Subject: Battery floor scrubber for our rental fleet

Hello,

We rent cleaning machines to supermarkets, schools and hospitals, and need our own walk-behind battery scrubber: it wets the floor, scrubs it and picks the dirty water up in one pass. We expect to take 2,000 a year.

It must run the standard 508 mm round floor pads, pressed down with at least 180 N. We want at least 45 L of clean water and room for 45 L of dirty water. Staff fill with tap water of up to 60 °C and alkaline cleaner. The floor must be dry enough to walk on straight away, also after a bend.

It works in aisles 1.0 m wide and parks in bays 1.45 m deep. With batteries but no water it must stay under 170 kg for our tail lifts. It should drive itself at 4 km/h or more, stop when the operator lets go, and work 1.5 hours on a charge. Our depots stock a sealed 12 V, 105 Ah battery, 330 x 172 mm, 233 mm high over the posts, 30 kg; please use it. Charging is from a wall socket, and nothing may start while plugged in.

For transport the pad must rise by 25 mm and the squeegee by 40 mm over its whole width, with less than 200 N of effort. Handle height must adjust by 50 mm without tools. People will stand on anything they can tread on (700 N) and shove the handles with 400 N. IEC 60335-2-72 applies.

We can pay about 2,600 euros ex works, tooling included.

We assume you have the usual workshop for sheet metal, welding, machining and coating, and suppliers for castings, forgings, extrusions, rubber and every common way of moulding plastics.

Regards,
Fleet purchasing

## Design

**What the brief adds up to**

Water and batteries dominate. Two 45 L tanks, a 508 mm pad and the batteries must share 1.45 m of length. A machine of about 146 kg (estimate) with 57 L on board weighs 203 kg, or 2.0 kN, too much to push all shift, so it gets a driven axle.

Motors of 560 W (brush), 400 W (suction) and 150 W (travel) make 1,110 W. At two thirds load, 1.5 h takes 1,110 Wh. One battery holds 1,260 Wh nominally and would have to give 62 A; two in series hold 2,520 Wh at 24 V. I use two.

The strength cases are:
- 700 N on any tread. One wheel frame may then carry half the laden weight plus the foot: 1.0 + 0.7 = 1.7 kN.
- 400 N forward on the grips.
- 0.1 bar of suction. On a tank floor of about 587 x 450 mm that is 2.6 kN.

**Two tanks, two batteries, one short machine**

| Choice | Alternative | Why it loses |
|-|-|-|
| Tanks stacked, batteries in a well in the lower one | Tanks end to end, 450 wide and 300 deep | 2 x 333 for water, 344 for batteries and 460 for rear bay and console make 1,470 mm; the limit is 1,450 |
| Lower tank is the chassis | Steel chassis under loose tanks | A 1.0 x 0.4 m plate of 5 mm adds 16 kg, leaves 8 kg of the mass limit, and costs a second structure |
| Head's own weight loads the pad | Electric actuator | Adds a motor and its control to the price; weight also follows pad wear unaided |
| Fork and parallel link lift the head | One rigid arm | The pad's rear edge lies 16 mm behind the pivot, so it would stay on the floor |
| Water runs down by gravity through a solenoid valve | Pump | The tank already stands above the pad; a pump only adds cost |

The upper tank swings 80 degrees sideways on a hinge, once emptied, and uncovers the batteries. The axle, at x = 692 mm from the nose datum, lies close to the batteries' middle at 636; two casters carry the nose.

**Keeping 0.1 bar out of a soft tank**

The recovery tank has 6 mm walls against 5 elsewhere. Three beads, 60 mm deep, cross its floor and run into the side walls; two more, 35 deep, run beside the suction motor. A ball float shuts the standpipe before water reaches the motor. Suction pulls the lid onto its gasket, so it needs no latch.

**A pad that stays level, up or down**

The head hangs 238 mm ahead of the fork's pivot. Turning the fork by 8 degrees lifts it by 33 mm; 2.5 degrees the other way follow 10 mm of pad wear. The pedal's pin is 370 mm behind the pivot, so lifting takes 210 x 238 / 370 = 135 N. A notch in the pedal hooks on a screw and holds the head up. A steel ring of 1.55 kg brings the pad load to about 210 N.

At 180 rpm the motor gives 30 N·m. Three headed studs at 72 mm radius carry 139 N each. They enter keyholes, and the running torque holds them at the slots' ends, so a pad change needs no tool.

**Drying the floor in a bend**

Two curved blades, the rear one 864 mm across its face, form a suction channel far wider than the pad. The squeegee swings 18 degrees each way about a pin ahead of it, so it trails in a turn. Three small wheels limit how far the blades bend. A hand lever lifts it by a cable on its middle.

**Handles that take a shove**

The console tilts in steps of 0, 10 and 20 degrees, which puts the grips at 941, 908 or 873 mm. Two sprung pins lock it. The 400 N act 98 mm above the pivot and the pins 130 mm below: 400 x 98 / 130 = 302 N, or 151 N per pin. On 11.5 mm pins that is 1.5 MPa in shear. Either trigger starts brush, water and travel and frees the brake; letting go cuts their power and sets it.

Without a brake the machine could roll away. On a ramp of 10%, 203 kg pull with 199 N, which is 20 N·m at the axle; the transaxle's spring-applied brake holds 30 N·m. A knob just ahead of the left wheel, pulled out and turned, frees it for pushing. Left so, it doesn't hold, and a label beside it, not drawn in the model, says to set it again before leaving the machine.

**Making 2,000 a year**

Price decides the tanks: rotomoulding makes large closed shells in far cheaper tools than blow moulding. Laser-cut plate needs no press tools.

| Pieces | Material | Process | What it asks of the shape |
|-|-|-|-|
| Tanks, skirt, console | HDPE | Rotomould, rout, drill | Even wall, round corners, 2 degrees of draft on well and niche |
| Pad driver, retainer, fill parts, hubcaps | PP | Injection mould | Draft, ribs in place of lumps |
| Lid; wheels and rollers; drive plate and triggers | PC; PA6; PA6-GF30 | Injection mould | The same; the drive plate is moulded round its hub |
| Frames, gussets, fork, link, cradle, pedal, mount, lever | S355, 5 mm | Laser, brake, weld; powder or zinc | Bend radius equal to thickness, holes clear of bends |
| Panels, hinge leaves, battery stop | S235 | Laser, brake where bent; zinc or powder | Flat blanks |
| Squeegee body | A356 | Gravity die cast, drill, tap | Draft |
| Strips, lugs, float stay | Stainless 304 | Laser, roll or bend | Slots for play |
| Blades; curtains; gaskets | CR; EPDM; foam | Steel-rule die | Constant thickness |
| Motor seat; tyres | EPDM; NR | Rubber mould | Shapes that strip off |
| Studs, lock pins, lever catch; drive hub | Stainless 303; brass | Turn | Stock bar sizes |

Threads in the wet walls are blind brass ones in HDPE bosses, spin-welded in, so they neither turn nor weep.

Bought: batteries, motors, transaxle with brake, casters, valve, strainer, float, switches, breakers, hoses, fasteners, and a 9 A charger whose relay opens the key circuit on the mains.

**Order of assembly**

1. Weld the bosses into the lower tank; fit valve, strainer and elbows.
2. Add frames, squeegee mount, fork, transaxle and wheels.
3. Hang the brush head; fit latch bracket and pedal.
4. Add the equipped skirt, then the batteries.
5. Mount the wired console and the lever.
6. Equip the recovery tank and hinge it on.
7. Fit lid, fill parts, pad and squeegee; test for leaks, current and pickup.

**Check against the brief**

The model below still lacks the squeegee lift, rollers, overflow, well floor, stiffer tank shoulder and stiffer lid asked for here; all six hold up its release.

| Target | Verdict |
|-|-|
| 508 mm pads | Met |
| Pad load 180 N | To be tested; estimate 210 N |
| 45 L clean, 45 L dirty | To be tested; estimates 57 L to the fill lip, 50 L at float shut-off |
| 60 °C water, alkaline cleaner | To be tested |
| Dry floor, also in bends | **Missed** for the last 7 L of a tank filled to the lip (57 L against 50); otherwise to be tested |
| 1.0 m aisle | Met: 869 mm |
| 1.45 m bay | Met: 1,286 mm, under 1,320 with the handle lowest |
| Under 170 kg | To be weighed; estimate 146 kg |
| 4 km/h | To be tested under load: 115 rpm x 0.638 m = 4.4 km/h at rated speed, where 150 W push with 123 N at most; the drag of wheels, pad and squeegee has to be measured |
| Stops on release | To be tested: the triggers cut the power and the brake sets. Its 30 N·m give 296 N at the tyres, which should stop 203 kg from 4.4 km/h in 0.5 m on the level, and in 1.6 m down a ramp of 10%, where 296 - 199 = 97 N are left |
| Wall socket, no start on the mains | Met: the charger on board has an IEC mains inlet, and its relay opens the key circuit |
| 1.5 h | To be tested; about 2 h expected at two thirds load, 1.3 h at full rating |
| Stocked battery | **Missed** as drawn: two are used, but the well is cut down to z = 172 mm, through the tank's base at 212, so nothing carries them; it must end in a floor at 250 |
| Pad up 25 mm | To be tested: 33 mm trodden, and about 30 latched if the notch holds |
| Squeegee up 40 mm | **Missed**: over 50 mm in the middle, only 26 at the tips |
| Effort under 200 N | Pedal met: 135 N; lever to be tested, estimate 35 N |
| Handle 50 mm | Met: 68 mm |
| 700 N and 400 N | **Missed** on the pedal, where 700 N may tip an empty machine back, and on the grips, where a pull of 400 N may do the same once the brake is set; otherwise to be tested |
| IEC 60335-2-72 | To be tested |
| 2,600 euros | Not costed, which must be done before release; served by rotomoulding, laser-cut plate, gravity feed and a weight-loaded pad |

Weak spots that stay open:
- The squeegee's tips lie only 119 mm behind their hinge, hence the shortfall. The mount must swing up 20 degrees instead of 11: with the hinge 160 mm up, 119 x sin 20 + 160 x (1 - cos 20) = 50 mm, which leaves 10 for a tip that hangs low on the play of the swing pins. The lever's throw and the room above have to be worked out.
- The pedal's notch meets its screw square on, with no lead-in; whether it latches reliably must be tested.
- A foot on the pedal presses up to 306 mm behind the axle, once the pedal is down and tipped back, and may lift the nose of an empty machine: 700 x 0.306 = 214 N·m. A pull on the grips may do so too, as the brake holds up to 296 N: 296 x 0.941 = 279 N·m. Two rollers behind the axle, just off the floor, must stop it; where they clear the squeegee and hold against 700 N on the pedal, or a pull on the braked machine, has to be worked out.
- A tank filled to the lip holds more than the recovery tank takes, so its last water would stay on the floor, where people slip. An overflow must cap the filling between 45 and 50 L; its height, and a place where it doesn't spill on a ramp, have to be worked out.
- At 0.1 bar I estimate 10.4 MPa at the recovery tank's rear shoulder, against 10.8 that HDPE springs back from. That is too close for an estimate, and warm water and lasting suction lower the limit: the shoulder needs a thicker wall or a further bead, still to be sized. A motor that pulls 0.15 bar is ruled out.
- The lid may sag 15 to 20 mm under suction; about 10 mm should stay clear above the float. Alkaline cleaner can also crack strained PC, so the lid needs ribs or a thicker wall, and perhaps another clear plastic; which has to be settled first.

design.py (build123d, millimetres) builds the pieces and their assembly, and ends with product, the parts list, where each made piece names the folder of its shop programs. Its other words: bodies: what moves as one, the first standing still; joins: how the copies of a body hold; joints: a tree, each at 0 in the pose drawn; loops: pins that close a linkage; couples: gears, screws, belts and cables; followers: pushed along until they touch; rolls: how it runs on the floor; springs: their two ends; cables: drawn only; order: each copy with the way it comes from, and how far; show: about six seconds of the product at work; along: threaded on before the wire is fixed; slings: cloth or cord fast to two bodies; yearly: how many are made in a year; spec: the ratings, loads, sizes and flows of such a product; turn: leaves its place by turning. Part 1 of 4:

FILE: design.py
"""Walk-behind battery floor scrubber. The nose points to -x, the left side is -y. Pieces that exist once are drawn where they sit."""
import functools
import math
from collections import defaultdict

from build123d import *


# ================================================================ sizes; an outline is a list of corners (u, v, radius)
# Tanks. Edges have radii of 10 to 25 so that the powder fills them
WALL, RECOVERY_WALL = 5, 6  # the recovery tank bears the suction
NOSE_C, NOSE_R, TOP_R, CHIN_R, CROWN_R, BROW = (613, 343), 527, 910, 3000, 1500, 24
SIDE_C, HALF, TUMBLE_AT, TUMBLE_R = (830, -60), 225, 770, 330
SHOULDER_R, SWEEP_C, SWEEP_R, LEDGE_SLOPE = 821, (815, -90), 602, 31
DOME_C, DOME_R, DOME_Y = (660, 560), 4200, 257
BASE_Z, DECK_Z, TOWER_X, TOWER_Z, SEAM = 212, 554, 1078, 832, 4
FLOOR_Z, TAIL_Z = DECK_Z + SEAM, TOWER_Z + 3
SOLUTION = [(0, BASE_Z, 20), (748, BASE_Z, 80), (868, 102, 20), (1000, 320, 500), (1054, 544, 20), (1078, 570, 40), (1112, 692, 30), (TOWER_X, 730, 20),
            (TOWER_X, TOWER_Z, 24), (864, TOWER_Z, 20), (866, DECK_Z, 14), (270, DECK_Z, 22), (224, 800, 20), (0, 800, 20)]
RECOVERY = [(228, 800, 20), (273, FLOOR_Z, 20), (860, FLOOR_Z, 20), (860, TAIL_Z, 20), (996, TAIL_Z, 22), (996, 960, 20), (228, 960, 20)]
WELL_Y, WELL_Z, NICHE_Y, BAY_Y, BACK_X, SILL_Z = 172, 250, 138, 150, 890, 450  # the well for the batteries, its niche for the brush motor, and the bay behind it
CORE_DRAFT = 2  # on what the shells shrink onto
WELL = [(325, 150, 20), (440, 150, 20), (440, WELL_Z, 20), (826, WELL_Z, 20), (839, 620, 20), (309, 620, 20)]
NICHE = [(183, 150, 20), (380, 150, 20), (380, 500, 20), (195, 490, 50)]
BAY = [(700, 40, 20), (1200, 40, 20), (1200, 900, 20), (780, 900, 20), (780, SILL_Z, 20), (BACK_X, SILL_Z, 20), (BACK_X, 198, 20), (700, 198, 20)]
NOTCH, NOTCH_Z = [(0, 146, 20), (166, 146, 44), (166, 300, 20), (0, 300, 20)], 242
RECESS = 17
TONGUE = [(-28, 366, 26), (28, 366, 26), (74, 608, 300), (98, 745, 0), (-98, 745, 0), (-74, 608, 300)]
BADGE = [(200, -87, 0), (396, -113, 16), (396, 113, 16), (200, 87, 0)]
LID_AT, LID_TILT, LID_L, LID_W, LID_R, LID_LEDGE, LID_Z = (688, 0, 868), 5.5, 286, 230, 30, 15, 4
FILL_ANGLE, FILL_D, DISH_D, DISH_Z = 53.5, 80, 69, -5
SIEVE_DEPTH, SIEVE_SLOPE, SIEVE_SLOT = 50, 43, 2.5  # the floor of the fill basket
BEAD_X, BEAD_Y, BEAD_W, BEAD_H = (520, 640, 760), 242, 50, 60  # three beads across the recovery tank's floor carry the suction into its side walls
FRONT_BEAD_X, FRONT_BEAD_Y, FRONT_BEAD_H = (282, 540), 150, 35  # two more, beside the vacuum motor, run from the front wall into the first
VAC_X, VAC_PCD, PIPE_D, PIPE_TOP, FLOAT_X, FLOAT_SEAT, BALL_D, BALL_LIFT = 388, 168, 40, 690, 640, 800, 50, 50
STAY_T, STAY_W, STAY_FOOT, STAY_TAB = 2, 110, 28, (20, 25)  # the stay of the float elbow; its tab's width and length
HOSE_D, INLET_X, INLET_Z, INLET_T = 38, 918, 827, 12  # suction hose of 38 bore; its foam seal is squeezed by a third
HINGE_Y, HINGE_X, LEAF_W, LEAF_SCREW_Z, OPENING = 266, (560.5, 719.5), 38, 522, 80
HINGE_Z = DECK_Z - 4.2
RIVET_D, BOSS_D, BOSS_LIP, SEAL_T = 6, {6: 15, 8: 18}, 1.5, 3  # holes for an M4 rivet nut and for the welded bosses, and their lip; wall of a squeezed tank seal

# Skirt
SKIRT_Z, STEP_Z, POCKET_Z, SKIRT_X, SKIRT_Y = 98, 167, 135, 4, 261
SKIRT_SIDE = [(SKIRT_X, 0.3, 0), (SKIRT_X, SKIRT_Y, 20), (396, SKIRT_Y, 20), (558, 219, 0)]
OPEN_X, OPEN_Y = 205, 142
RISER_X, RISER_Y, RISER_BOW, RISER_DRAFT = 76, 227, 1000, 10
CURTAIN_T, CURTAIN_Z, BAND_T, BAND_H, BAND_Z, TRIM_T, TRIM_H = 3, (12, 128), 3, 20, 112, 5, 40
ROLLER_D, ROLLER_H, BUSH_D, BUSH_H = 76, 22, 13, 15.5
CASTER_X, CASTER_Y, CASTER_D, TRAIL = 65, 196, 76, 21  # pad and driver slide out between caster and tyre

# Drive
WHEEL_D, WHEEL_W, WHEEL_Y, RIM_D, AXLE_X, AXLE_D, AXLE_KEY, HUB_Y, PAD_Y = 203, 50, 198, 179, 692, 20, 5, (172, 206), 140
AXLE_Z, TREAD, TREAD_BLOCKS, END_WASHER_D = WHEEL_D / 2, 1.5, 30, 35
PLATE, SHIM, FRAME_Y = 5, 2.5, 110  # 5 mm plate; a nylon washer lies in every pivot
FOOT_Z, ARM_Y, CLAMP_PITCH, CLAMP_GAP, GUSSET_Y = AXLE_Z + 20, FRAME_Y + SHIM + 0.25, 84, 0.5, 155

# Brush head
BRUSH_X, PAD_D, PAD_T, DRIVER_D, DRIVER_Z, STUD_R, STUD_TURN = 322, 508, 22, 483, 55, 72, 30
DAM_R, WEIGHT_D, WEIGHT_T, RIM_H, PAD_DISH = 118, 186, 8, 16, 11
HUB_AF, HUB_H, HUB_GROOVE = 32, 40, (30, 12, 4)  # the groove's diameter, place and width
STUD = 12, 18, 4.4, 9  # neck, head, height of the shoulder, length
SHAFT_D, SHAFT_KEY, MOTOR_Z, MOTOR_PCD = 19.05, 6.35, 107, 100  # 3/4 inch shaft, 1/4 inch key
FORK_PIVOT, HEAD_PIN, LINK_RISE, LIFT, DROOP = (560, 146), (BRUSH_X, 128.5), 42, 8, 2.5
PEDAL_X, PEDAL_PIN_Z, PEDAL_Z, PEDAL_TIP, LATCH_X, LATCH_Z, LATCH_DROP = 930, 172, 345, 7, 952, 255, 6

# Squeegee: the faces of its body are arcs (centre x, radius)
FRONT, REAR, SQUEEGEE_Y, SQUEEGEE_Z, FLANGE_Z, SQUEEGEE_TOP, SPIGOT_X = (288, 704), (458, 586), 402, 25, 68, 76, 1018
BLADE_T, STRIP_T, STRIP_Z, KNOB_Z, KNOB_Y, SLOT_Y = 4, 2, (32, 64), 48, (83, 245, 345), (0, 165)
FRONT_BLADE, REAR_BLADE, NOTCH_Y = (418, 68), (432, 74), (40, 200, 330)  # blades: half span, height
END_ROLLER, GUIDE_D, GUIDE_W, GUIDE_Y, LUG_REACH = (868, 385), 51, 22, 278.5, 45
GUIDE_Z, SETTLE = 29, 0.75  # weight and suction bend the blades until the mount has sunk by SETTLE degrees, and all three guide wheels run
MOUNT_PIVOT, SWING_X, SWING_R, SWING, STUD_AT, RAISE = (735, 160), 795, 90, 18, (1015, 65), 11
MOUNT_Z = SQUEEGEE_TOP + PLATE + SHIM

# Console and lever
CONSOLE_Y, CHEEK_Y, GRIP, GRIP_D, GRIP_Y, FLARE_R, FLARE_Y = 112, 86, (1203, 941), 40, 232, 40, 136
CONSOLE = [(1002, 872, 20), (998, 690, 24), (1080, 678, 100), (1165, 705, 120), (1258, 835, 250), (1277, 960, 62), (1200, 1005, 62), (1085, 903, 300)]
DESK_CORNER, DESK_SLOPE, BACK_SLOPE, PANEL_T = (1258, 915), 32, 60, 1.5
GASKET_T, GASKET_GAP, FILM_T = 2, 1.4, 0.5
DESK_PANEL, DESK_HOLE, BACK_PANEL, BACK_HOLE = (88, 162), (64, 128), (152, 162), (124, 132)
ROCKER_X, ROCKER_PITCH, GAUGE_X, GAUGE, LED_PITCH, LEDS = 11, 30, -20, (20, 100), 10, 5
CONSOLE_PIVOT, LOCK_R, LOCK_STEPS, LOCK_D, THUMB_Y, LOCK_STROKE = (1022, 843), 130, (0, 10, 20), 11.5, 48, 8  # locks
LOCK_Y = BAY_Y - PLATE
TRIGGER_AT, TRIGGER_L, TRIGGER_W, TRIGGER_H, SQUEEZE, SWITCH_Y, RETURN_Y, SHELF_X = (1160, 45, 922), 133, 12, 14, 8, 68, 88, 1186
BRACKET_T = 2.5
LEVER_PIVOT, LEVER_W, LEVER_TOP, LEVER_END, LEVER_SWING = (1052, 650), 30, 1012, 222, 15
GATE_R, LEAN, KEYHOLE, CABLE_X, CABLE_Z, LIFT_X, EYE_AT = 140, 1.4, 21, 874, 634, 915, (925, 365)
CATCH_THREAD, CATCH = 16, (7.8, 15, 11.3, 19, 15.3)  # end of the shoulder; the collar's diameter and end; the head's flats and end
LEVER_Y = -LOCK_Y + SHIM + 0.25 + PLATE / 2


# ================================================================ helpers
def polar(c, r, a):
    """The point r from c, a degrees forward of straight up."""
    return c[0] - r * math.sin(math.radians(a)), c[1] + r * math.cos(math.radians(a))


def fan(c, a):
    """The plane through the cross axis at c whose x points a degrees forward of straight up."""
    return Plane(Pos(c[0], 0, c[1]) * Rot(0, -a, 0) * Plane.ZY.location)


def across(c):
    return Axis((c[0], 0, c[1]), (0, -1, 0))


def outline(corners):
    with BuildSketch(mode=Mode.PRIVATE) as s:
        with BuildLine():
            FilletPolyline([c[:2] for c in corners], radius=[c[2] for c in corners], close=True)
        make_face()
    return s.sketch


def creases(body, least=45):
    """The edges at which faces meet at more than this angle."""
    sides = {}
    for face in body.faces():
        for edge in face.edges():
            sides.setdefault(edge, []).append(face)
    return ShapeList(e for e, f in sides.items() if len(f) == 2 and f[0].normal_at(e @ 0.5).get_angle(f[1].normal_at(e @ 0.5)) > least)


def slab(corners, half, edge=0, plane=Plane.XZ):
    """An outline extruded both ways, its edges rounded."""
    with BuildPart() as p:
        with BuildSketch(plane):
            add(outline(corners))
        extrude(amount=half, both=True)
        if edge:
            fillet(creases(p.part), edge)
    return p.part


def along(corners, a, b):
    """The outline of a band that lies from a to b to the left of a line of corners."""
    points = [Vector(c[:2]) for c in corners]
    ways = [(q - p).normalized() for p, q in zip(points, points[1:])]

    def side(by):
        for p, c, u, v in zip(points, corners, ways[:1] + ways, ways + ways[-1:]):
            q = p + Vector(-u.Y - v.Y, u.X + v.X) * by / (1 + u.dot(v))
            yield q.X, q.Y, c[2] and c[2] - math.copysign(1, u.cross(v).Z) * by
    return [*side(a), *[*side(b)][::-1]]


def prism(corners, start, end, plane=Plane.XY):
    return slab(corners, (end - start) / 2, plane=plane.offset((start + end) / 2))


def folded(middle, t, start, end, plane=Plane.YZ):
    """Sheet of thickness t along a middle line, bent to an inside radius of t."""
    return prism(along([(*p, 1.5 * t * (0 < k < len(middle) - 1)) for k, p in enumerate(middle)], -t / 2, t / 2), start, end, plane)


def turned(*corners):
    """A profile of (r, z) or (r, z, radius) turned about z."""
    with BuildPart() as p:
        with BuildSketch(Plane.XZ):
            add(outline([(*c, 0)[:3] for c in corners]))
        revolve()
    return p.part


def rod(d, start, end, place=Location()):
    return place * Solid.make_cylinder(d / 2, end - start, Plane.XY.offset(start))


def ring(outer, inner, start, end):
    return turned((inner / 2, start), (outer / 2, start), (outer / 2, end), (inner / 2, end))


def block(x, y, z):
    return Solid.make_box(x[1] - x[0], y[1] - y[0], z[1] - z[0], Plane((x[0], y[0], z[0])))


def oblong(length, width, radius):
    return [(x * length / 2, y * width / 2, radius) for x, y in ((-1, -1), (1, -1), (1, 1), (-1, 1))]


def on(x, y, z, way=(0, 0, 1)):
    """A place whose z points this way."""
    return Location(Plane((x, y, z), z_dir=way))


def pair(x, y, z, way=(0, 0, 1)):
    """A place on the right side and its mirror image, the left one first."""
    return [on(x, s * y, z, (way[0], s * way[1], way[2])) for s in (-1, 1)]


def circle(d, count, place=Location(), start=0):
    return [place * Rot(0, 0, start + k * 360 / count) * Pos(d / 2, 0, 0) for k in range(count)]


def lift(places, by):
    return [p * Pos(0, 0, by) for p in places]


def on_well(x, side, z, out):
    """A place on a side wall of the battery well, this far out from it."""
    return Pos(x, side * (WELL_Y + (z - WELL_Z) * math.tan(math.radians(CORE_DRAFT))), z) * Rot(side * (90 - CORE_DRAFT), 0, 0) * Pos(0, 0, out)


def on_back(corner, y, z):
    """A place on the rear face of the solution tank that rises from this corner of its outline; its x points down the face."""
    (x0, z0, _), (x1, z1, _) = SOLUTION[corner:corner + 2]
    return Location(Plane((x0 + (x1 - x0) * (z - z0) / (z1 - z0), y, z), (x0 - x1, 0, z0 - z1), (z1 - z0, 0, x0 - x1)))


def on_arc(arc, y, z, out, side):
    """A place on a face of the squeegee, this far out from it; side: -1 on the front, 1 on the rear."""
    way = Vector(math.sqrt(arc[1] ** 2 - y * y), y).normalized()
    return on(*(Vector(arc[0], 0, z) + way * (arc[1] + side * out)), way * side)


# ================================================================ places of repeated pieces, and the holes that they need
UP, DOWN, OUT, IN, AFT, FORE = (0, 0, 1), (0, 0, -1), (0, 1, 0), (0, -1, 0), (1, 0, 0), (-1, 0, 0)
FLIP, WASHER, SIDES = Rot(180, 0, 0), 1.6, ("left", "right")
SPOTS, HOLES, BODIES, STEPS = defaultdict(list), defaultdict(list), defaultdict(list, frame=[]), defaultdict(lambda: defaultdict(list))
BODY_OF = {"Recovery tank": "recovery tank", "Console": "console"}


def spot(piece, step, places, body="frame"):
    """Copies of a piece; each goes in against its z at the named step of assembly."""
    for p in places:
        SPOTS[piece].append(p)
        copy = f"{piece}-{len(SPOTS[piece])}"
        BODIES[body].append(copy)
        STEPS[step][piece, tuple(round(v, 4) + 0 for v in Plane(p).z_dir)].append(copy)


def drill(piece, places, d, depth=8, **more):
    HOLES[piece] += [dict(place=p, d=d, depth=depth, **more) for p in places]


def screwed(step, shell, m, length, places, grip, body="frame"):
    """Screws into the threads of a rotomoulded wall, which lies this far under the places."""
    spot(f"Screw M{m}x{length}", step, places, body)
    nutted(shell, m, lift(places, -grip))


def nutted(shell, m, places):
    """M4, in dry walls only, are rivet nuts. M6 and M8 are blind brass threads in HDPE bosses, spin-welded flush into the wall, so that they neither turn nor weep."""
    d, lip = (BOSS_D[m], BOSS_LIP) if m in BOSS_D else (RIVET_D, 0.7)
    spot(f"Weld boss M{m}" if m in BOSS_D else "Rivet nut M4", shell, places, BODY_OF.get(shell, "frame"))
    drill(shell, places, d, countersink=d + 2 * lip)


def pivot(step, places, body):
    """A shoulder screw clamped to a 5 mm plate, whose face the places are on; another plate turns on it."""
    spot("Pivot washer", step + " washers", places, body)
    spot("Pivot screw", step, lift(places, 8), body)
    spot("Lock nut M8", step, [p * FLIP for p in lift(places, -PLATE)], body)


def bored(piece):
    """The drilled holes of a piece, threads at their major diameter."""
    return [h["place"] * turned((0, 3), (top := h.get("countersink", h["d"]) / 2, 3), *([(top, 0), (h["d"] / 2, h["d"] / 2 - top)] if "countersink" in h else []),
                                (h["d"] / 2, -h["depth"]), (0, -h["depth"])) for h in HOLES[piece]]


# Tanks
SEAT = Pos(LID_AT) * Rot(0, -LID_TILT, 0)
FILL = Pos(NOSE_C[0], 0, NOSE_C[1]) * Rot(0, -FILL_ANGLE, 0) * Pos(0, 0, NOSE_R - RECESS)
VAC, INLET, DRAIN, CHARGER = on(VAC_X, 0, FLOOR_Z, DOWN), on(INLET_X, 0, TAIL_Z, DOWN), Pos(700, 92, FLOOR_Z), Pos(770, -80, FLOOR_Z)
DRAIN_DROP, DRAIN_REACH, DRAIN_SCREW = 30, 50, on(-12, -32, -5, DOWN)  # the drain's elbow and the screw in its ear
HORN = on(0, 40, -42, AFT)
MUFFLER, MUFFLER_SCREW, CHARGER_SCREWS = Pos(856, 0, FLOOR_Z), on(-34, 4, -2, DOWN), [on(-70, 66, -2, DOWN), on(50, -66, -2, DOWN)]
LEG = 863, 140  # the lowest place of each rear leg: the right one feeds the valve, the left one the sight tube
VALVE, STRAINER = Pos(500, 60, BASE_Z), Pos(BACK_X + 28, 84, 222)
STRAINER_SCREWS, COCK = [on(-25, y, 26, AFT) for y in (-20, 20)], on(0, 44, 0, AFT)
FEED = Vector(STRAINER.position.X - LEG[0], 0, STRAINER.position.Z - LEG[1])  # the barbs of outlet elbow and cock face each other on this line, so that their hose is straight
OUTLET, OUTLET_DROP = Plane((LEG[0], BAY_Y, LEG[1]), FEED, OUT).location, BAY_Y - (STRAINER * COCK).position.Y
STRAINER_BARBS, BARB_L = [on(*COCK.position, -FEED), on(0, -34, -42, FORE)], 36
BUMPERS = [Pos(x, -208, DECK_Z) for x in (450, 820)]
spot("Bumper", "bumpers", BUMPERS)
drill("Solution tank", BUMPERS, 8)
SIGHT = [Pos(LEG[0], -BAY_Y, LEG[1]) * Rot(90, 0, 0) * Rot(0, 0, 20), on_back(5, -190, 650) * FLIP]
drill("Solution tank", [FILL], FILL_D, 11)
spot("Tank seal", "tank seals", [p * FLIP for p in (OUTLET, *SIGHT)])
drill("Solution tank", SPOTS["Tank seal"], 16 + 2 * SEAL_T)
drill("Recovery tank", [VAC], PIPE_D + 8)
drill("Recovery tank", [INLET], 35)
drill("Recovery tank", [DRAIN * FLIP], 32 + 2 * SEAL_T)
VAC_SCREWS = circle(VAC_PCD, 3, Pos(VAC_X, 0, FLOOR_Z - 10) * FLIP)
screwed("vacuum motor", "Recovery tank", 6, 20, VAC_SCREWS, 10, "recovery tank")
screwed("charger", "Recovery tank", 6, 12, [*(CHARGER * p for p in CHARGER_SCREWS), MUFFLER * MUFFLER_SCREW], 2, "recovery tank")
screwed("strainer", "Solution tank", 6, 12, [STRAINER * p for p in STRAINER_SCREWS], 3)
screwed("valve", "Solution tank", 6, 12, [VALVE * on(x, -18, -2, DOWN) for x in (-28, 28)], 2)
FLOW = Pos(BACK_X, 105, 330) * Rot(0, 90, 0)
FLOW_SCREWS = [Pos(0, y, 2) for y in (-26, 26)]
screwed("flow control", "Solution tank", 6, 12, [FLOW * p for p in FLOW_SCREWS], 2)
LEAF_SIDES = [(x, s * (LEAF_W + 1) / 2) for x, s in zip(HINGE_X, (-1, 1))]
FIXED_SCREWS, MOVING_SCREWS = [on_well(x, 1, LEAF_SCREW_Z, SEAM) for x in (-11, 11)], [on(0, y, DECK_Z, DOWN) for y in (130, 170)]
for x, d in LEAF_SIDES:
    screwed("fixed leaves", "Solution tank", 6, 16, [Pos(x + d, 0, 0) * p for p in FIXED_SCREWS], SEAM)
    screwed("moving leaves", "Recovery tank", 6, 16, [Pos(x - d, 0, 0) * p for p in MOVING_SCREWS], SEAM, "recovery tank")
    spot("Screw M8x90", "hinge pins", [on(x + math.copysign(LEAF_W + 0.5, d), HINGE_Y, HINGE_Z, (d, 0, 0))])
    spot("Lock nut M8", "hinge pins", [on(x - math.copysign(LEAF_W + 0.5, d), HINGE_Y, HINGE_Z, (-d, 0, 0))])
TETHER = [on_well(440, 1, LEAF_SCREW_Z, 3), on(440, 105, FLOOR_Z - 3, DOWN)]
screwed("tether", "Solution tank", 6, 12, TETHER[:1], 3)
screwed("tether", "Recovery tank", 6, 12, TETHER[1:], 3, "recovery tank")
INLET_SCREWS = [p for x in (-15, 15) for p in pair(INLET_X + x, BAY_Y - 2, 797, IN)]
screwed("inlet bracket", "Solution tank", 6, 12, INLET_SCREWS, 2)
STOP_X, STOP_Z, CLIP_REACH = 463, 310, 50
CUFF = Pos(TOWER_X + CLIP_REACH, 175, 760) * Rot(0, 0, 90)  # the plug of the drain hose is parked above the highest water level
STOP_SCREWS = [on_well(STOP_X - 24, side, STOP_Z + z, 2) for z in (-22, 22) for side in (-1, 1)]
screwed("battery stop", "Solution tank", 6, 12, STOP_SCREWS, 2)
CONTACTORS = [Pos(STOP_X - 2, y, STOP_Z) * Rot(0, -90, 0) for y in (-105, 105)]
CONTACTOR_STUDS = [p * Pos(x, 0, 0) for p in CONTACTORS for x in (-30, 30)]
spot("Clinch stud", "", lift(CONTACTOR_STUDS, -2))
spot("Lock nut M4", "contactors", lift(CONTACTOR_STUDS, 4))
drill("Battery stop", CONTACTOR_STUDS, 4, 5)
screwed("cuff clip", "Solution tank", 6, 12, [CUFF * on(0, CLIP_REACH - 2, 0, IN)], 2)
BATTERIES = [Pos(STOP_X + 87 + 173 * k, 0, WELL_Z) * Rot(0, 0, 180 * k) for k in (0, 1)]

FUSE = BATTERIES[0] * Pos(0, -135, 215)  # on the plus post
DUCT_FOOT, DUCT_HEAD = Vector(VAC_X, 0, PIPE_TOP + 8), Vector(FLOAT_X, 0, FLOAT_SEAT + 38)
DUCT, DUCT_L = on(*DUCT_FOOT, DUCT_HEAD - DUCT_FOOT), (DUCT_HEAD - DUCT_FOOT).length
DUCT_WAY, STAY_HEEL = Plane(DUCT).z_dir, Vector(BEAD_X[1] - STAY_FOOT / 2, 0, FLOOR_Z + BEAD_H + RECOVERY_WALL + STAY_T / 2)
STAY = Plane(DUCT_FOOT, OUT, DUCT_WAY).offset((STAY_HEEL - DUCT_FOOT).dot(DUCT_WAY))  # its web stands square to the duct
STAY_SCREWS = pair(BEAD_X[1], STAY_W / 2 - 12, STAY_HEEL.Z + STAY_T / 2)
screwed("drain", "Recovery tank", 6, 16, [DRAIN * DRAIN_SCREW], -DRAIN_SCREW.position.Z, "recovery tank")
spot("Stay screw", "stay", STAY_SCREWS, "recovery tank")
nutted("Recovery tank", 6, lift(STAY_SCREWS, -STAY_T))

# Skirt
SKIRT_SCREWS = [on(148, 0, BASE_Z - WALL, DOWN), *pair(200, 185, BASE_Z - WALL, DOWN), *pair(505, 185, BASE_Z - WALL, DOWN)]
spot("Washer M8", "skirt", SKIRT_SCREWS)

screwed("skirt", "Solution tank", 8, 20, lift(SKIRT_SCREWS, WASHER), WALL + WASHER)
drill("Skirt", [p * FLIP for p in lift(SKIRT_SCREWS, -WALL)], 9)
drill("Skirt", lift(SKIRT_SCREWS, BASE_Z - WALL - SKIRT_Z), 24)
CAPS = pair(35, 101, STEP_Z)
spot("Cap", "caps", CAPS)
drill("Skirt", CAPS, 11)
ROLLERS = [*pair(23, 240, POCKET_Z), *pair(122, 191, BASE_Z), *pair(*END_ROLLER, SQUEEGEE_TOP + 4)]
for k, place in enumerate(ROLLERS):
    step, body = ("skirt rollers", "frame") if k < 4 else ("squeegee rollers", "squeegee")
    spot("Washer M8", step, [place], body)
    spot("Roller bush", step, lift([place], WASHER), body)
    spot("Roller", step, lift([place], WASHER), f"roller {k + 1}")
    spot("Washer M8", step + " screws", lift([place], WASHER + BUSH_H), body)
    spot("Screw M8x30", step + " screws", lift([place], 2 * WASHER + BUSH_H), body)
nutted("Skirt", 8, ROLLERS[:4])
drill("Squeegee body", ROLLERS[4:], 8, 16, tap=True)
CASTERS, CASTER_HOLES = [Pos(CASTER_X, s * CASTER_Y, SKIRT_Z) for s in (-1, 1)], [on(x, y, -3, DOWN) for x, y, _ in oblong(56, 56, 0)]
screwed("casters", "Skirt", 6, 12, [c * h for c in CASTERS for h in CASTER_HOLES], 3)
TAPER = (Vector(SKIRT_SIDE[3][:2]) - Vector(SKIRT_SIDE[2][:2])).normalized()
BAND_HOLES = [on(SKIRT_X, y, BAND_Z, FORE) for y in (25, 110, 195)] + [on(x, SKIRT_Y, BAND_Z, OUT) for x in (75, 215, 355)]
TRIM_HOLES = [on(*(Vector(*SKIRT_SIDE[2][:2], BAND_Z) + TAPER * s), (-TAPER.Y, TAPER.X, 0)) for s in (45, 140)]
SKIRT_SIDES = [Pos(0, 0, 2 * BAND_Z) * FLIP, Location()]
for side in SKIRT_SIDES:
    spot("Band screw", "bands", [side * p for p in lift(BAND_HOLES, CURTAIN_T + BAND_T)])
    spot("Screw M4x20", "trims", [side * p for p in lift(TRIM_HOLES, CURTAIN_T + BAND_T + TRIM_T)])
    nutted("Skirt", 4, [side * p for p in BAND_HOLES + TRIM_HOLES])
drill("Curtain band", lift(BAND_HOLES, CURTAIN_T + BAND_T), 4.5, 5, countersink=9)

# Drive and brush lift
FRAME_SCREWS = [p for x, y in ((592, 190), (695, 134)) for p in pair(x, y, BASE_Z - PLATE, DOWN)]
screwed("frames", "Solution tank", 8, 16, FRAME_SCREWS, PLATE)
CLAMP_SCREWS = [p for x in (-0.5, 0.5) for p in pair(AXLE_X + x * CLAMP_PITCH, PAD_Y, FOOT_Z - CLAMP_GAP - 4, DOWN)]
spot("Screw M8x20", "axle clamps", CLAMP_SCREWS)
spot("Lock nut M8", "axle clamps", [p * FLIP for p in lift(CLAMP_SCREWS, -4 - CLAMP_GAP - PLATE)])
AXLE = Pos(AXLE_X, 0, AXLE_Z)
AXLE_ENDS = [AXLE * Rot(a, 0, 0) for a in (90, -90)]
for piece, step, y in (("Washer M20", "axle washers", HUB_Y[0] - 3), ("Wheel", "wheels", WHEEL_Y), ("Tyre", "tyres", WHEEL_Y), ("End washer", "wheel screws", HUB_Y[1]),
                       ("Screw M8x16", "wheel screws", HUB_Y[1] + 2), ("Hubcap", "hubcaps", WHEEL_Y)):
    spot(piece, step, lift(AXLE_ENDS, y), "axle")
FORK_PINS, HEAD_PINS = pair(FORK_PIVOT[0], FRAME_Y, FORK_PIVOT[1], OUT), pair(HEAD_PIN[0], FRAME_Y, HEAD_PIN[1], OUT)
LINK_PINS = [Pos(0, 0, LINK_RISE) * p for p in (FORK_PINS[1], HEAD_PINS[1])]
PEDAL_PIN, LATCH_PIN = on(PEDAL_X, -FRAME_Y, PEDAL_PIN_Z, IN), on(LATCH_X, -FRAME_Y + PLATE + SHIM, LATCH_Z, IN)
pivot("fork", [*FORK_PINS, LINK_PINS[0]], "frame")
pivot("cradle", [*HEAD_PINS, LINK_PINS[1]], "head")
pivot("pedal", [PEDAL_PIN], "pedal")
pivot("latch", [LATCH_PIN], "frame")
LATCH_SCREWS, EYE = [on(BACK_X + PLATE, y, LATCH_Z + z, AFT) for y in (-70, -22) for z in (-22, 80)], Pos(EYE_AT[0], 0, EYE_AT[1])
screwed("latch bracket", "Solution tank", 8, 16, LATCH_SCREWS, PLATE)
BRUSH, SPOUT = Pos(BRUSH_X, 0, 0), Pos(BRUSH_X + 70, 81, MOTOR_Z)
MOTOR_SCREWS, STUDS = circle(MOTOR_PCD, 4, BRUSH * Pos(0, 0, MOTOR_Z - PLATE) * FLIP, 45), circle(2 * STUD_R, 3, BRUSH * Pos(0, 0, DRIVER_Z))
spot("Motor screw", "brush motor", lift(MOTOR_SCREWS, WEIGHT_T), "head")
spot("End washer", "drive plate", [BRUSH * on(0, 0, DRIVER_Z, DOWN)], "brush")
spot("Shaft screw", "drive plate", [BRUSH * on(0, 0, DRIVER_Z - 2, DOWN)], "brush")
spot("Stud", "studs", STUDS, "brush")
spot("Washer M6", "studs", [p * FLIP for p in lift(STUDS, -4)], "brush")
spot("Screw M6x12", "studs", [p * FLIP for p in lift(STUDS, -4 - WASHER)], "brush")

# Squeegee
SWING_PINS = [on(x, 0, MOUNT_Z, DOWN) for x in (SWING_X, SWING_X + SWING_R)]
pivot("swing plate", SWING_PINS, "mount")
SQUEEGEE_STUDS = pair(*STUD_AT, FLANGE_Z, DOWN)
spot("Screw M8x25", "squeegee studs", SQUEEGEE_STUDS, "squeegee")
spot("Star knob", "star knobs", pair(*STUD_AT, SQUEEGEE_TOP + PLATE), "squeegee")
drill("Squeegee body", pair(*STUD_AT, SQUEEGEE_TOP), 8, 11, tap=True)
for arc, side in ((FRONT, -1), (REAR, 1)):  # the rear strip is held by knobs like the front one
    stations = [s * (y - 20 * (side > 0)) for y in KNOB_Y for s in (-1, 1)]
    spot("Wing screw", "strips", [on_arc(arc, y, KNOB_Z, BLADE_T + STRIP_T - 0.5, side) for y in stations], "squeegee")
    drill("Squeegee body", [on_arc(arc, y, KNOB_Z, 0, side) for y in stations], 6, 11, tap=True)
STRIP_OUT = BLADE_T + STRIP_T - 0.5
LUG_X = FRONT[0] + math.sqrt((FRONT[1] - STRIP_OUT) ** 2 - GUIDE_Y ** 2)
REAR_LUG_X = REAR[0] + math.sqrt((REAR[1] + STRIP_OUT) ** 2 - 13.5 ** 2)
SUNK = [GUIDE_D / 2 - GUIDE_Z + (x - MOUNT_PIVOT[0]) * math.radians(SETTLE) for x in (LUG_X - LUG_REACH, REAR_LUG_X + LUG_REACH)]
LUGS = [Pos(LUG_X, s * (GUIDE_Y - 1.5), SUNK[0]) for s in (-1, 1)] + [Pos(REAR_LUG_X, 15, SUNK[1]) * Rot(0, 0, 180)]
GUIDES = [*pair(LUG_X - LUG_REACH, GUIDE_Y, GUIDE_Z + SUNK[0], OUT), on(REAR_LUG_X + LUG_REACH, 13.5, GUIDE_Z + SUNK[1], IN)]
spot("Pivot washer", "guide washers", GUIDES, "squeegee")
for k, place in enumerate(GUIDES):
    spot("Guide wheel", "", lift([place], SHIM), f"guide wheel {k + 1}")
spot("Axle screw", "guide wheels", lift(GUIDES, 25), "squeegee")
spot("Lock nut M8", "guide wheels", [p * FLIP for p in lift(GUIDES, -3)], "squeegee")

# Console
DESK_SEAT = Pos(DESK_CORNER[0], 0, DESK_CORNER[1]) * Rot(0, DESK_SLOPE, 0) * Pos(-60, 0, 0)
BACK_SEAT = Pos(DESK_CORNER[0], 0, DESK_CORNER[1]) * Rot(0, 180 - BACK_SLOPE, 0) * Pos(96, 0, 0)
DESK, BACK = lift([DESK_SEAT, BACK_SEAT], GASKET_GAP)
DESK_SCREWS, BACK_SCREWS = ([face * Pos(x, y, 0) for x, y, _ in oblong(size[0] - 14, size[1] - 16, 0)] for face, size in ((DESK, DESK_PANEL), (BACK, BACK_PANEL)))
screwed("panels", "Console", 4, 10, lift(DESK_SCREWS + BACK_SCREWS, PANEL_T), PANEL_T + GASKET_GAP, "console")
ROCKERS = [DESK * Pos(ROCKER_X, (k - 1.5) * ROCKER_PITCH, PANEL_T) for k in range(4)]
spot("Rocker", "rockers", ROCKERS, "console")
LED_Y, GAUGE_HOLES = [(k - (LEDS - 1) / 2) * LED_PITCH for k in range(LEDS)], [Pos(0, s * (GAUGE[1] / 2 - 5), 0) for s in (-1, 1)]
STANDOFF = 10  # the lamps stand off the board on their leads and reach into their holes
BOARD = DESK * Pos(GAUGE_X, 0, PANEL_T - STANDOFF - 1.6)
spot("Standoff", "standoffs", [BOARD * p * Pos(0, 0, 1.6 + STANDOFF) * FLIP for p in GAUGE_HOLES], "console")
spot("Screw M3x6", "gauge", [BOARD * p * FLIP for p in GAUGE_HOLES], "console")
KEY_SWITCH, TOGGLE, POT, GLAND = (BACK * Pos(x, y, PANEL_T) for x, y in ((-44, -44), (-44, 0), (-44, 44), (42, 40)))
BREAKERS, CONTROLLER = [BACK * Pos(42, y, PANEL_T) for y in (-52, -26, 0)], BACK * Pos(-2, 0, 0) * FLIP
CONTROLLER_SCREWS = [CONTROLLER * on(0, y, -PANEL_T, DOWN) for y in (-42, 42)]
spot("Screw M4x6", "controller", CONTROLLER_SCREWS, "console")
KNOB_SCREW = on(-9, 0, 17, FORE)
spot("Set screw", "speed knob", [POT * KNOB_SCREW], "console")
LOCK_Z = CONSOLE_PIVOT[1] - LOCK_R
PIVOT_ENDS, LOCK = pair(CONSOLE_PIVOT[0], BAY_Y, CONSOLE_PIVOT[1], OUT), Pos(CONSOLE_PIVOT[0], 0, LOCK_Z)
LOCK_ENDS = [LOCK * Rot(90, 0, 0) * Rot(0, 0, 180), LOCK * Rot(-90, 0, 0)]
spot("Screw M8x20", "console pivot", PIVOT_ENDS)
drill("Pivot shaft", lift(PIVOT_ENDS, -PLATE), 8, 22, tap=True)
drill("Console", lift(PIVOT_ENDS, CONSOLE_Y - BAY_Y), 16.25)
drill("Console", lift(LOCK_ENDS, CONSOLE_Y), 14.9)
drill("Console", pair(CONSOLE_PIVOT[0], THUMB_Y - LOCK_STROKE / 2, 685, DOWN), 17, 10)
drill("Lock pin", [on(0, LOCK_D / 2, THUMB_Y, OUT)], 6, 14, ream=True)
LEVER_PINS = [on(LEVER_PIVOT[0], -LOCK_Y, LEVER_PIVOT[1] + r, OUT) for r in (0, GATE_R)]
LOCK_SCREWS = [*pair(968, LOCK_Y, 780, IN), *(on(p.position.X, LOCK_Y, p.position.Z, IN) for p in LEVER_PINS)]
screwed("lock plates", "Solution tank", 8, 16, LOCK_SCREWS, PLATE)
nutted("Solution tank", 8, lift(LEVER_PINS, -PLATE))
spot("Pivot washer", "lever washers", LEVER_PINS)
spot("Lever screw", "lever pivot", lift(LEVER_PINS[:1], 8))
spot("Lever catch", "lever catch", LEVER_PINS[1:])
TILT_STOP = math.degrees(2 * math.asin((15 + 8) / 4 / LOCK_R))
DOWELS = [polar(CONSOLE_PIVOT, LOCK_R, 180 - a) for a in (-TILT_STOP, LOCK_STEPS[-1] + TILT_STOP)]
spot("Dowel", "dowels", [on(x, BAY_Y, z, IN) for x, z in DOWELS])
drill("Lock plate", [on(x, PLATE, z, OUT) for x, z in DOWELS], 8, ream=True)
TRIGGERS = [Pos(TRIGGER_AT[0], s * TRIGGER_AT[1], TRIGGER_AT[2]) * Rot(90 - 90 * s, 0, 0) for s in (-1, 1)]
SHELF_Z = TRIGGER_AT[2] - TRIGGER_H / 2
SIDE_SCREWS = [pair(x, CONSOLE_Y, z, OUT) for x, z in ((1128, 906), (1165, 888))]
spot("Screw M4x10", "trigger brackets", sum(SIDE_SCREWS, []), "console")
drill("Console", sum(SIDE_SCREWS, []), 4.5)
drill("Console", pair(TRIGGER_AT[0] + 5.5, FLARE_Y, TRIGGER_AT[2], OUT), 28, 32)
SWITCHES = [p * Rot(0, 0, 90) for p in pair(SHELF_X, SWITCH_Y, TRIGGER_AT[2] + 2, FORE)]
PEGS, PEG_D = pair(SHELF_X, RETURN_Y, TRIGGER_AT[2], FORE), 7.1
for k, side in enumerate(SIDES):
    piece, pin = f"Trigger bracket {side}", pair(*TRIGGER_AT[:2], SHELF_Z, DOWN)[k]
    drill(piece, lift([p[k] for p in SIDE_SCREWS], -WALL), 5.4, 5)
    drill(piece, lift([PEGS[k] * FLIP], BRACKET_T), PEG_D, 5)
    drill(piece, lift([SWITCHES[k] * FLIP], BRACKET_T), 8.2, 5)
    spot("Clinch nut", side + " clinch nuts", [p[k] * FLIP * Pos(0, 0, WALL + BRACKET_T) for p in SIDE_SCREWS], "console")
    spot("Trigger insert", "trigger inserts", [pin], side + " trigger")
    spot("Trigger screw", "triggers", lift([pin], 3), side + " trigger")
    spot("Switch plunger", "trigger switches", SWITCHES[k:k + 1], side + " plunger")
    spot("Lock pin", "lock pins", LOCK_ENDS[k:k + 1], side + " lock pin")
    spot("Thumb pin", "thumb pins", [LOCK_ENDS[k] * on(0, -4, THUMB_Y, OUT)], side + " lock pin")
    spot("Caster fork", "caster forks", CASTERS[k:k + 1], side + " caster")
    spot("Caster wheel", "caster wheels", [CASTERS[k] * on(TRAIL, 0, CASTER_D / 2 - SKIRT_Z, OUT)], side + " caster wheel")
spot("Spring peg", "pegs", lift(PEGS, -BRACKET_T), "console")
spot("Nut M8x0.75", "switch nuts", SWITCHES, "console")
spot("Nut M12x1", "panel nuts", [TOGGLE, *BREAKERS], "console")
spot("Nut M16x1", "panel nuts", [KEY_SWITCH], "console")
spot("Nut M10x0.75", "panel nuts", [POT], "console")
spot("Pivot spacer", "spacers", lift(PIVOT_ENDS, CONSOLE_Y + 0.5 - BAY_Y))


# ================================================================ rotomoulded shells
@functools.cache
def sky(depth=0):
    """All that lies outside the crowned face which runs over nose and top, or outside a face this deep under it."""
    with BuildPart() as p:
        for r, start, end in ((TOP_R, -30, BROW), (NOSE_R, BROW, 90), (CHIN_R, 90, 96)):
            c = polar(NOSE_C, NOSE_R - r, max(start, BROW))
            with BuildSketch(fan(c, start)):
                with Locations((r + 150, 0)):
                    Rectangle(500, 600)
                with Locations((r - CROWN_R, 0)):
                    Circle(CROWN_R - depth, mode=Mode.SUBTRACT)
            revolve(axis=across(c), revolution_arc=end - start)
    return p.part


def flank_edges(body):
    return [e for e in creases(body, 30) if abs((m := e @ 0.5).Y) > 200 and 300 < m.X < 1100 and m.Z > 300]


@functools.cache
def hull():
    """The shape that both tanks share: a hood that leans in at the top, and a domed, crescent flank on each side."""
    k = math.tan(math.radians(LEDGE_SLOPE))
    with BuildPart() as flank:
        for c, inner, outer, mode in ((SIDE_C, SHOULDER_R + 30 * k, SHOULDER_R - 60 * k, Mode.ADD), (SWEEP_C, SWEEP_R - 50 * k, SWEEP_R + 40 * k, Mode.SUBTRACT)):
            with BuildSketch(fan(c, -90)):
                Polygon((0, -280), (outer, -280), (inner, -190), (inner, 190), (outer, 280), (0, 280), align=None)
            revolve(axis=across(c), revolution_arc=180, mode=mode)
        with Locations((665, 0, 510)):
            Box(1050, 600, 900, mode=Mode.INTERSECT)
        for side in (1, -1):
            with Locations((DOME_C[0], side * (DOME_Y - DOME_R), DOME_C[1])):
                Sphere(DOME_R, mode=Mode.INTERSECT)
        fillet(flank_edges(flank.part), 25)
    with BuildPart() as p:
        with BuildSketch(fan(SIDE_C, -90)):
            with BuildLine():
                side = Line((0, HALF), (TUMBLE_AT, HALF))
                top = JernArc(side @ 1, side % 1, TUMBLE_R, -50)
                Polyline(top @ 1, ((top @ 1).X, 0), (0, 0), side @ 0)
            make_face()
            mirror(about=Plane.XZ)
        revolve(axis=across(SIDE_C), revolution_arc=180)
        with Locations((570, 0, 580)):
            Box(1140, 600, 1000, mode=Mode.INTERSECT)
        add(sky(), mode=Mode.SUBTRACT)
        fillet([e for e in p.edges(Select.NEW) if abs((e @ 0.5).Y) > 100], 30)
        add(flank.part)
        add(slab([(0, 190, 0), (680, 190, 0), (680, 90, 0), (1130, 90, 0), (1130, 950, 0), (0, 950, 0)], 300), mode=Mode.INTERSECT)
        fillet(flank_edges(p.part), 20)
    return p.part


def recess(corners, plane):
    """The sunk panel that runs down the nose; it is open toward the seam between the tanks."""
    with BuildPart() as p:
        add(slab(corners, 260, plane=plane))
        add(sky(RECESS), mode=Mode.INTERSECT)
        fillet([e for e in p.edges(Select.NEW) if abs((e @ 0.5).Y) > 1 or not 190 < (e @ 0.5).X < 330], 4)
    return p.part


def drafted(half, level, draft, start=100):
    """A block that is this wide each way at a level, and whose sides open upward by draft."""
    low, high = (half + (z - level) * math.tan(math.radians(draft)) for z in (50, 700))
    return prism([(-low, 50, 0), (low, 50, 0), (high, 700, 0), (-high, 700, 0)], start, 900, Plane.YZ)


def core(corners, half, draft):
    """The room that a core of the mould leaves."""
    with BuildPart() as p:
        add(slab(corners, 250))
        add(drafted(half, WELL_Z, draft), mode=Mode.INTERSECT)
        fillet(creases(p.part), 14)
    return p.part


@functools.cache
def solution_body():
    notch = slab(NOTCH, 40, 4, Plane.XY.offset(NOTCH_Z - 40))
    with BuildPart() as p:
        add(hull())
        add(slab(SOLUTION, 300), mode=Mode.INTERSECT)
        fillet(creases(p.part), 12)
        for room, radius in ((core(WELL, WELL_Y, CORE_DRAFT), 12), (core(NICHE, NICHE_Y, -CORE_DRAFT), 11), (slab(BAY, BAY_Y, 10), 11), ([notch, notch.mirror(Plane.XZ)], 11)):
            add(room, mode=Mode.SUBTRACT)
            fillet(creases(p.part), radius)
        add(recess(TONGUE, Plane.YZ.offset(100)), mode=Mode.SUBTRACT)
        fillet(creases(p.part).sort_by_distance((233, 90, 699)), 10)
    return p.part

def bead(start, end, high):
    """A ridge along x in the recovery tank's floor. Its ends slope down at 45 degrees into the foot of the wall, and the water drains over them."""
    low, top = FLOOR_Z - 20, FLOOR_Z + high
    with BuildPart() as p:
        add(slab([(start - 20, low, 0), (end + 20, low, 0), (end - high, top, 25), (start + high, top, 25)], BEAD_W))
        add(drafted(BEAD_W / 2, FLOOR_Z, -3, start - 20), mode=Mode.INTERSECT)
        fillet([e for e in creases(p.part) if (e @ 0.5).Z > FLOOR_Z], 12)
    return p.part

@functools.cache
def recovery_body():
    x, y = LID_L / 2 + 2, LID_W / 2 + 2
    pocket = [(x, -y, LID_R + 2), (x, y, LID_R + 2), (-x, y, LID_R + 2), (-x, 48, 12), (-x - 20, 34, 12), (-x - 20, -34, 12), (-x, -48, 12), (-x, -y, LID_R + 2)]
    cross, front = Rot(0, 0, 90) * bead(-BEAD_Y, BEAD_Y, BEAD_H), bead(*FRONT_BEAD_X, FRONT_BEAD_H)
    with BuildPart() as p:
        add(hull())
        add(slab(RECOVERY, 300), mode=Mode.INTERSECT)
        fillet(creases(p.part), 12)
        add([Pos(x, 0, 0) * cross for x in BEAD_X] + [Pos(0, s * FRONT_BEAD_Y, 0) * front for s in (-1, 1)], mode=Mode.SUBTRACT)
        fillet(creases(p.part), 9)
        add(recess(BADGE, Plane.XY.offset(860)), mode=Mode.SUBTRACT)
        fillet(creases(p.part).sort_by_distance((310, -102, 770)), 10)
        add(slab(pocket, 40, 4, Plane(SEAT).offset(40)), mode=Mode.SUBTRACT)
        fillet(creases(p.part).sort_by_distance((540, -49, 873)), 10)
    return p.part


@functools.cache
def skirt_body():
    half = SKIRT_SIDE[1:]
    with BuildPart() as opening:
        add(drafted(OPEN_Y, SKIRT_Z, CORE_DRAFT, OPEN_X))
        fillet([e for e in opening.edges() if abs((e % 0.5).Z) > 0.9], 50)
    with BuildPart() as plan:
        add(prism(half + [(x, -y, r) for x, y, r in half[::-1]], SKIRT_Z - 10, BASE_Z + 10))
        add(opening.part, mode=Mode.SUBTRACT)
        fillet([e for e in creases(plan.part, 30) if abs((e % 0.5).Z) > 0.9], 16)
    with BuildPart() as riser:
        with BuildSketch(Plane.XY.offset(STEP_Z - 10)) as foot:
            with Locations((RISER_X + RISER_BOW, 0)):
                Circle(RISER_BOW)
            Rectangle(1300, 2 * RISER_Y + 4, mode=Mode.INTERSECT)
            fillet(foot.vertices(), 40)
        extrude(amount=BASE_Z - STEP_Z + 10, taper=RISER_DRAFT)
        fillet(riser.edges().group_by(Axis.Z)[-1], 10)
    pocket = slab([(-50, 197, 20), (66, 197, 42), (66, 320, 20), (-50, 320, 20)], 25, 3, Plane.XY.offset(POCKET_Z + 25))
    with BuildPart() as p:
        with Locations((330, 0, (SKIRT_Z + STEP_Z) / 2)):
            Box(700, 600, STEP_Z - SKIRT_Z)
        add(riser.part)
        fillet(p.edges(Select.NEW), 8)
        add(plan.part, mode=Mode.INTERSECT)
        fillet(creases(p.part), 9)
        add([pocket, pocket.mirror(Plane.XZ)], mode=Mode.SUBTRACT)
        fillet(creases(p.part), 8)
    return p.part


@functools.cache
def console_body():
    front, foot = polar(DESK_CORNER, 180, 90 - DESK_SLOPE), polar(DESK_CORNER, 200, 90 + BACK_SLOPE)
    with BuildPart() as p:
        add(slab(CONSOLE, CONSOLE_Y, 10))
        add(slab([(*front, 10), (*DESK_CORNER, 14), (*foot, 10), (1300, 650, 10), (1400, 1100, 10)], CHEEK_Y, 3), mode=Mode.SUBTRACT)
        fillet(creases(p.part), 8)
        with BuildSketch(Plane.XY.move(Pos(GRIP[0], 0, GRIP[1]))):
            add(outline([(0, CONSOLE_Y - 2, 0), (FLARE_R, CONSOLE_Y - 2, 0), (GRIP_D / 2, FLARE_Y, 10), (GRIP_D / 2, GRIP_Y, 8), (0, GRIP_Y, 0)]))
            mirror(about=Plane.XZ)
        revolve(axis=across(GRIP))
        fillet(creases(p.part), 8)
    return p.part


def hollowed(body, piece, *openings, wall=WALL):
    with BuildPart() as p:
        add(body)
        add(body.solid().offset_3d(None, -wall, 0.001), mode=Mode.SUBTRACT)
        add([*bored(piece), *openings], mode=Mode.SUBTRACT)
    return p.part


def lid_outline(inset):
    return oblong(LID_L - 2 * inset, LID_W - 2 * inset, max(LID_R - inset, 5))


def make_solution_tank():
    return hollowed(solution_body(), "Solution tank")


def make_recovery_tank():
    return hollowed(recovery_body(), "Recovery tank", SEAT * prism(lid_outline(LID_LEDGE), -7, 2), wall=RECOVERY_WALL)


def make_skirt():
    return hollowed(skirt_body(), "Skirt")


def make_console():
    return hollowed(console_body(), "Console", DESK_SEAT * prism(oblong(*DESK_HOLE, 5), -7, 2), BACK_SEAT * prism(oblong(*BACK_HOLE, 5), -7, 2))


# ================================================================ mouldings
def tapered(corners, start, end, draft, crown=None):
    """An outline drawn along z with draft; crown: (place, depth) trims it to a face that deep under the hood's."""
    with BuildPart() as p:
        with BuildSketch(Plane.XY.offset(start)):
            add(outline(corners))
        extrude(amount=end - start, taper=draft)
        if crown:
            add(crown[0].inverse() * sky(crown[1]), mode=Mode.SUBTRACT)
    return p.part


def make_lid():
    with BuildPart() as p:
        add(tapered(lid_outline(0), LID_Z, 50, 2, (SEAT, -3)))
        fillet([e for e in creases(p.part) if (e @ 0.5).Z > LID_Z + 1], 5)
        add(tapered(lid_outline(15), LID_Z, 50, 2, (SEAT, -5.5)))
        add(tapered([(-LID_L / 2 - 9, -32, 6), (-LID_L / 2 + 2.5, -32, 0), (-LID_L / 2 + 2.5, 32, 0), (-LID_L / 2 - 9, 32, 6)], 15, 18, 1))
        add(slab([(-LID_L / 2 + 2.5, LID_Z, 0), (-LID_L / 2, LID_Z, 0), (-LID_L / 2 - 0.2, 15, 0), (-LID_L / 2 + 2.5, 15, 0)], 32))
        add([tapered(lid_outline(3), LID_Z, 50, 2, (SEAT, 0)), tapered(lid_outline(18), LID_Z, 50, 2, (SEAT, -2.5))], mode=Mode.SUBTRACT)
    return p.part


def make_lid_gasket():
    return prism(lid_outline(0), 0, 6) - prism(lid_outline(LID_LEDGE), 0, 6)


def cover_outline(inset):
    return [(-52 + inset, -68 + inset, 4), (60 - inset, -83 + inset, 4), (60 - inset, 83 - inset, 4), (-52 + inset, 68 - inset, 4)]


def make_fill_cover():
    """A tray with a dished grip, whose wall plugs into the O-ring of the screen; the tank breathes through the hollow of the grip bar."""
    def dish(r, bar, floor):
        cup = turned((0, floor), (r, floor), (r, floor + 3), (r + 0.3, 20), (0, 20))
        return cup - slab([(-bar - 1, floor - 1, 0), (bar + 1, floor - 1, 0), (bar, 21, 0), (-bar, 21, 0)], 50)
    with BuildPart() as p:
        add([tapered(cover_outline(0), -9, 20, 1, (FILL, 7)), tapered(cover_outline(11), -9, 20, 1, (FILL, 5.5))])
        add([tapered(cover_outline(2.5), -9, 20, 1, (FILL, 9.5)), tapered(cover_outline(13.5), -9, 20, 1, (FILL, 8))], mode=Mode.SUBTRACT)
        add(FILL.inverse() * sky(RECESS), mode=Mode.INTERSECT)
        add(dish(DISH_D / 2 + 2.5, 4.5, DISH_Z - 2.5) - FILL.inverse() * sky(8))
        add(dish(DISH_D / 2, 7, DISH_Z), mode=Mode.SUBTRACT)
    return p.part


def over_sieve(by):
    """All that lies more than this above the underside of the fill basket's floor."""
    return Pos(0, 0, -SIEVE_DEPTH) * Rot(0, -SIEVE_SLOPE, 0) * block((-150, 150), (-100, 100), (by, 150))


def make_fill_screen():
    """A scoop that takes a hose; a bucket's water stands 45 deep against its upright, slotted floor and passes at 20 L/min.
    Its bead snaps behind the tank's wall; the groove in its neck takes an O-ring 74 x 2"""
    outside = [(-3.4, -95), (-1.4, -12), (0.5, -7.6), (0.5, -6.7), (-0.1, -6.7), (-0.1, -0.5), (5, -0.5), (5, 1.2), (0.8, 1.2), (0.7, 4.5)]
    inside = [(-5.4, -95), (-3.4, -12), (-2.5, -8), (-2.3, 0.3), (-1.3, 0.5), (-1.3, 2.7), (-2.2, 3.5), (-1.8, 4.5)]
    with BuildPart() as p:
        for side, floor, mode in ((outside, 0, Mode.ADD), (inside, 2, Mode.SUBTRACT)):
            add(turned((0, -95), *((FILL_D / 2 + d, z) for d, z in side), (0, 4.5)) & over_sieve(floor), mode=mode)
        grid = (q.position for q in GridLocations(17, 2 * SIEVE_SLOT, 4, 12))
        with Locations(*((q.X, q.Y, q.X * math.tan(math.radians(SIEVE_SLOPE)) - SIEVE_DEPTH) for q in grid if math.hypot(abs(q.X) + 7, abs(q.Y) + 1) < FILL_D / 2 - 5)):
            add(tapered(oblong(14.5, SIEVE_SLOT + 0.4, 0), 11, -8, 1), mode=Mode.SUBTRACT)
    return p.part


def make_motor_seat():
    """Holds the standpipe, and seals with a spigot in the vacuum motor's eye, however the floor bows; flange and sleeves are squeezed by a sixth"""
    r = PIPE_D / 2
    return turned((15.5, -18), (17.4, -18), (18.5, -15), (18.5, -6), (45, -6), (45, 0), (r + 4.4, 0), (r + 4.4, 16), (r - 0.4, 16), (r - 0.4, 0), (15.5, 0))


def ribs(count, inner, outer, foot, top, root=2.4, start=0):
    """Radial ribs with draft; top: their height at the inner and the outer end."""
    high = max(top, key=lambda z: abs(z - foot))
    tip = root / 2 - abs(high - foot) * math.tan(math.radians(0.6))
    rib = prism([(-root / 2, foot, 0), (root / 2, foot, 0), (tip, high, 0), (-tip, high, 0)], inner, outer, Plane.YZ)
    rib &= slab([(inner, foot, 0), (outer, foot, 0), (outer, top[1], 0), (inner, top[0], 0)], root)
    return [Rot(0, 0, start + k * 360 / count) * rib for k in range(count)]


def keyway(shaft, key):
    return [rod(shaft, -100, 100), block((0, shaft / 2 + 0.46 * key), (-key / 2, key / 2), (-100, 100))]


def wheel_blank():
    """z points outward."""
    r, w, a, b = RIM_D / 2, WHEEL_W / 2 - 2, HUB_Y[0] - WHEEL_Y, HUB_Y[1] - WHEEL_Y
    with BuildPart() as p:
        add(turned((0, a), (13.4, a), (13.7, -1.8), (r - 3.6, -1.8), (r - 3.3, -w), (r - 0.4, -w), (r, 0), (r - 0.4, w), (r - 3.3, w), (r - 3.6, 1.8), (13.7, 1.8), (13.6, b), (0, b)))
        add(Pos(10, 0, 0) * turned((0, a), (5.7, a), (6, 0), (5.9, b), (0, b)))
        add(ribs(8, 12, r - 2, -1, (a + 2, -w + 3), 2.6, 22.5) + ribs(8, 12, r - 2, 1, (b - 5, b + 2), 2.6, 22.5))
    return p.part


def make_wheel():
    return wheel_blank() - keyway(AXLE_D, AXLE_KEY)


def make_tyre():
    r, w, top = RIM_D / 2, WHEEL_W / 2, WHEEL_D / 2
    with BuildPart() as lozenge:
        with BuildSketch(Plane.YZ.offset(top - TREAD - 1)):
            Polygon((-10, 0), (0, -5), (10, 0), (0, 5), align=None)
        extrude(amount=TREAD + 1.5, taper=30)
        add(rod(WHEEL_D, -w, w), mode=Mode.INTERSECT)
    with BuildPart() as p:
        add(turned((r - 0.4, 2 - w), (r - 0.4, -w), (top - TREAD, -w, 5), (top - TREAD, w, 5), (r - 0.4, w), (r - 0.4, w - 2), (r, 0)))
        add([Pos(0, 0, 7.5 * row) * Rot(0, 0, (k + row / 2) * 360 / TREAD_BLOCKS) * lozenge.part for row in range(-2, 3) for k in range(TREAD_BLOCKS)])
    return p.part
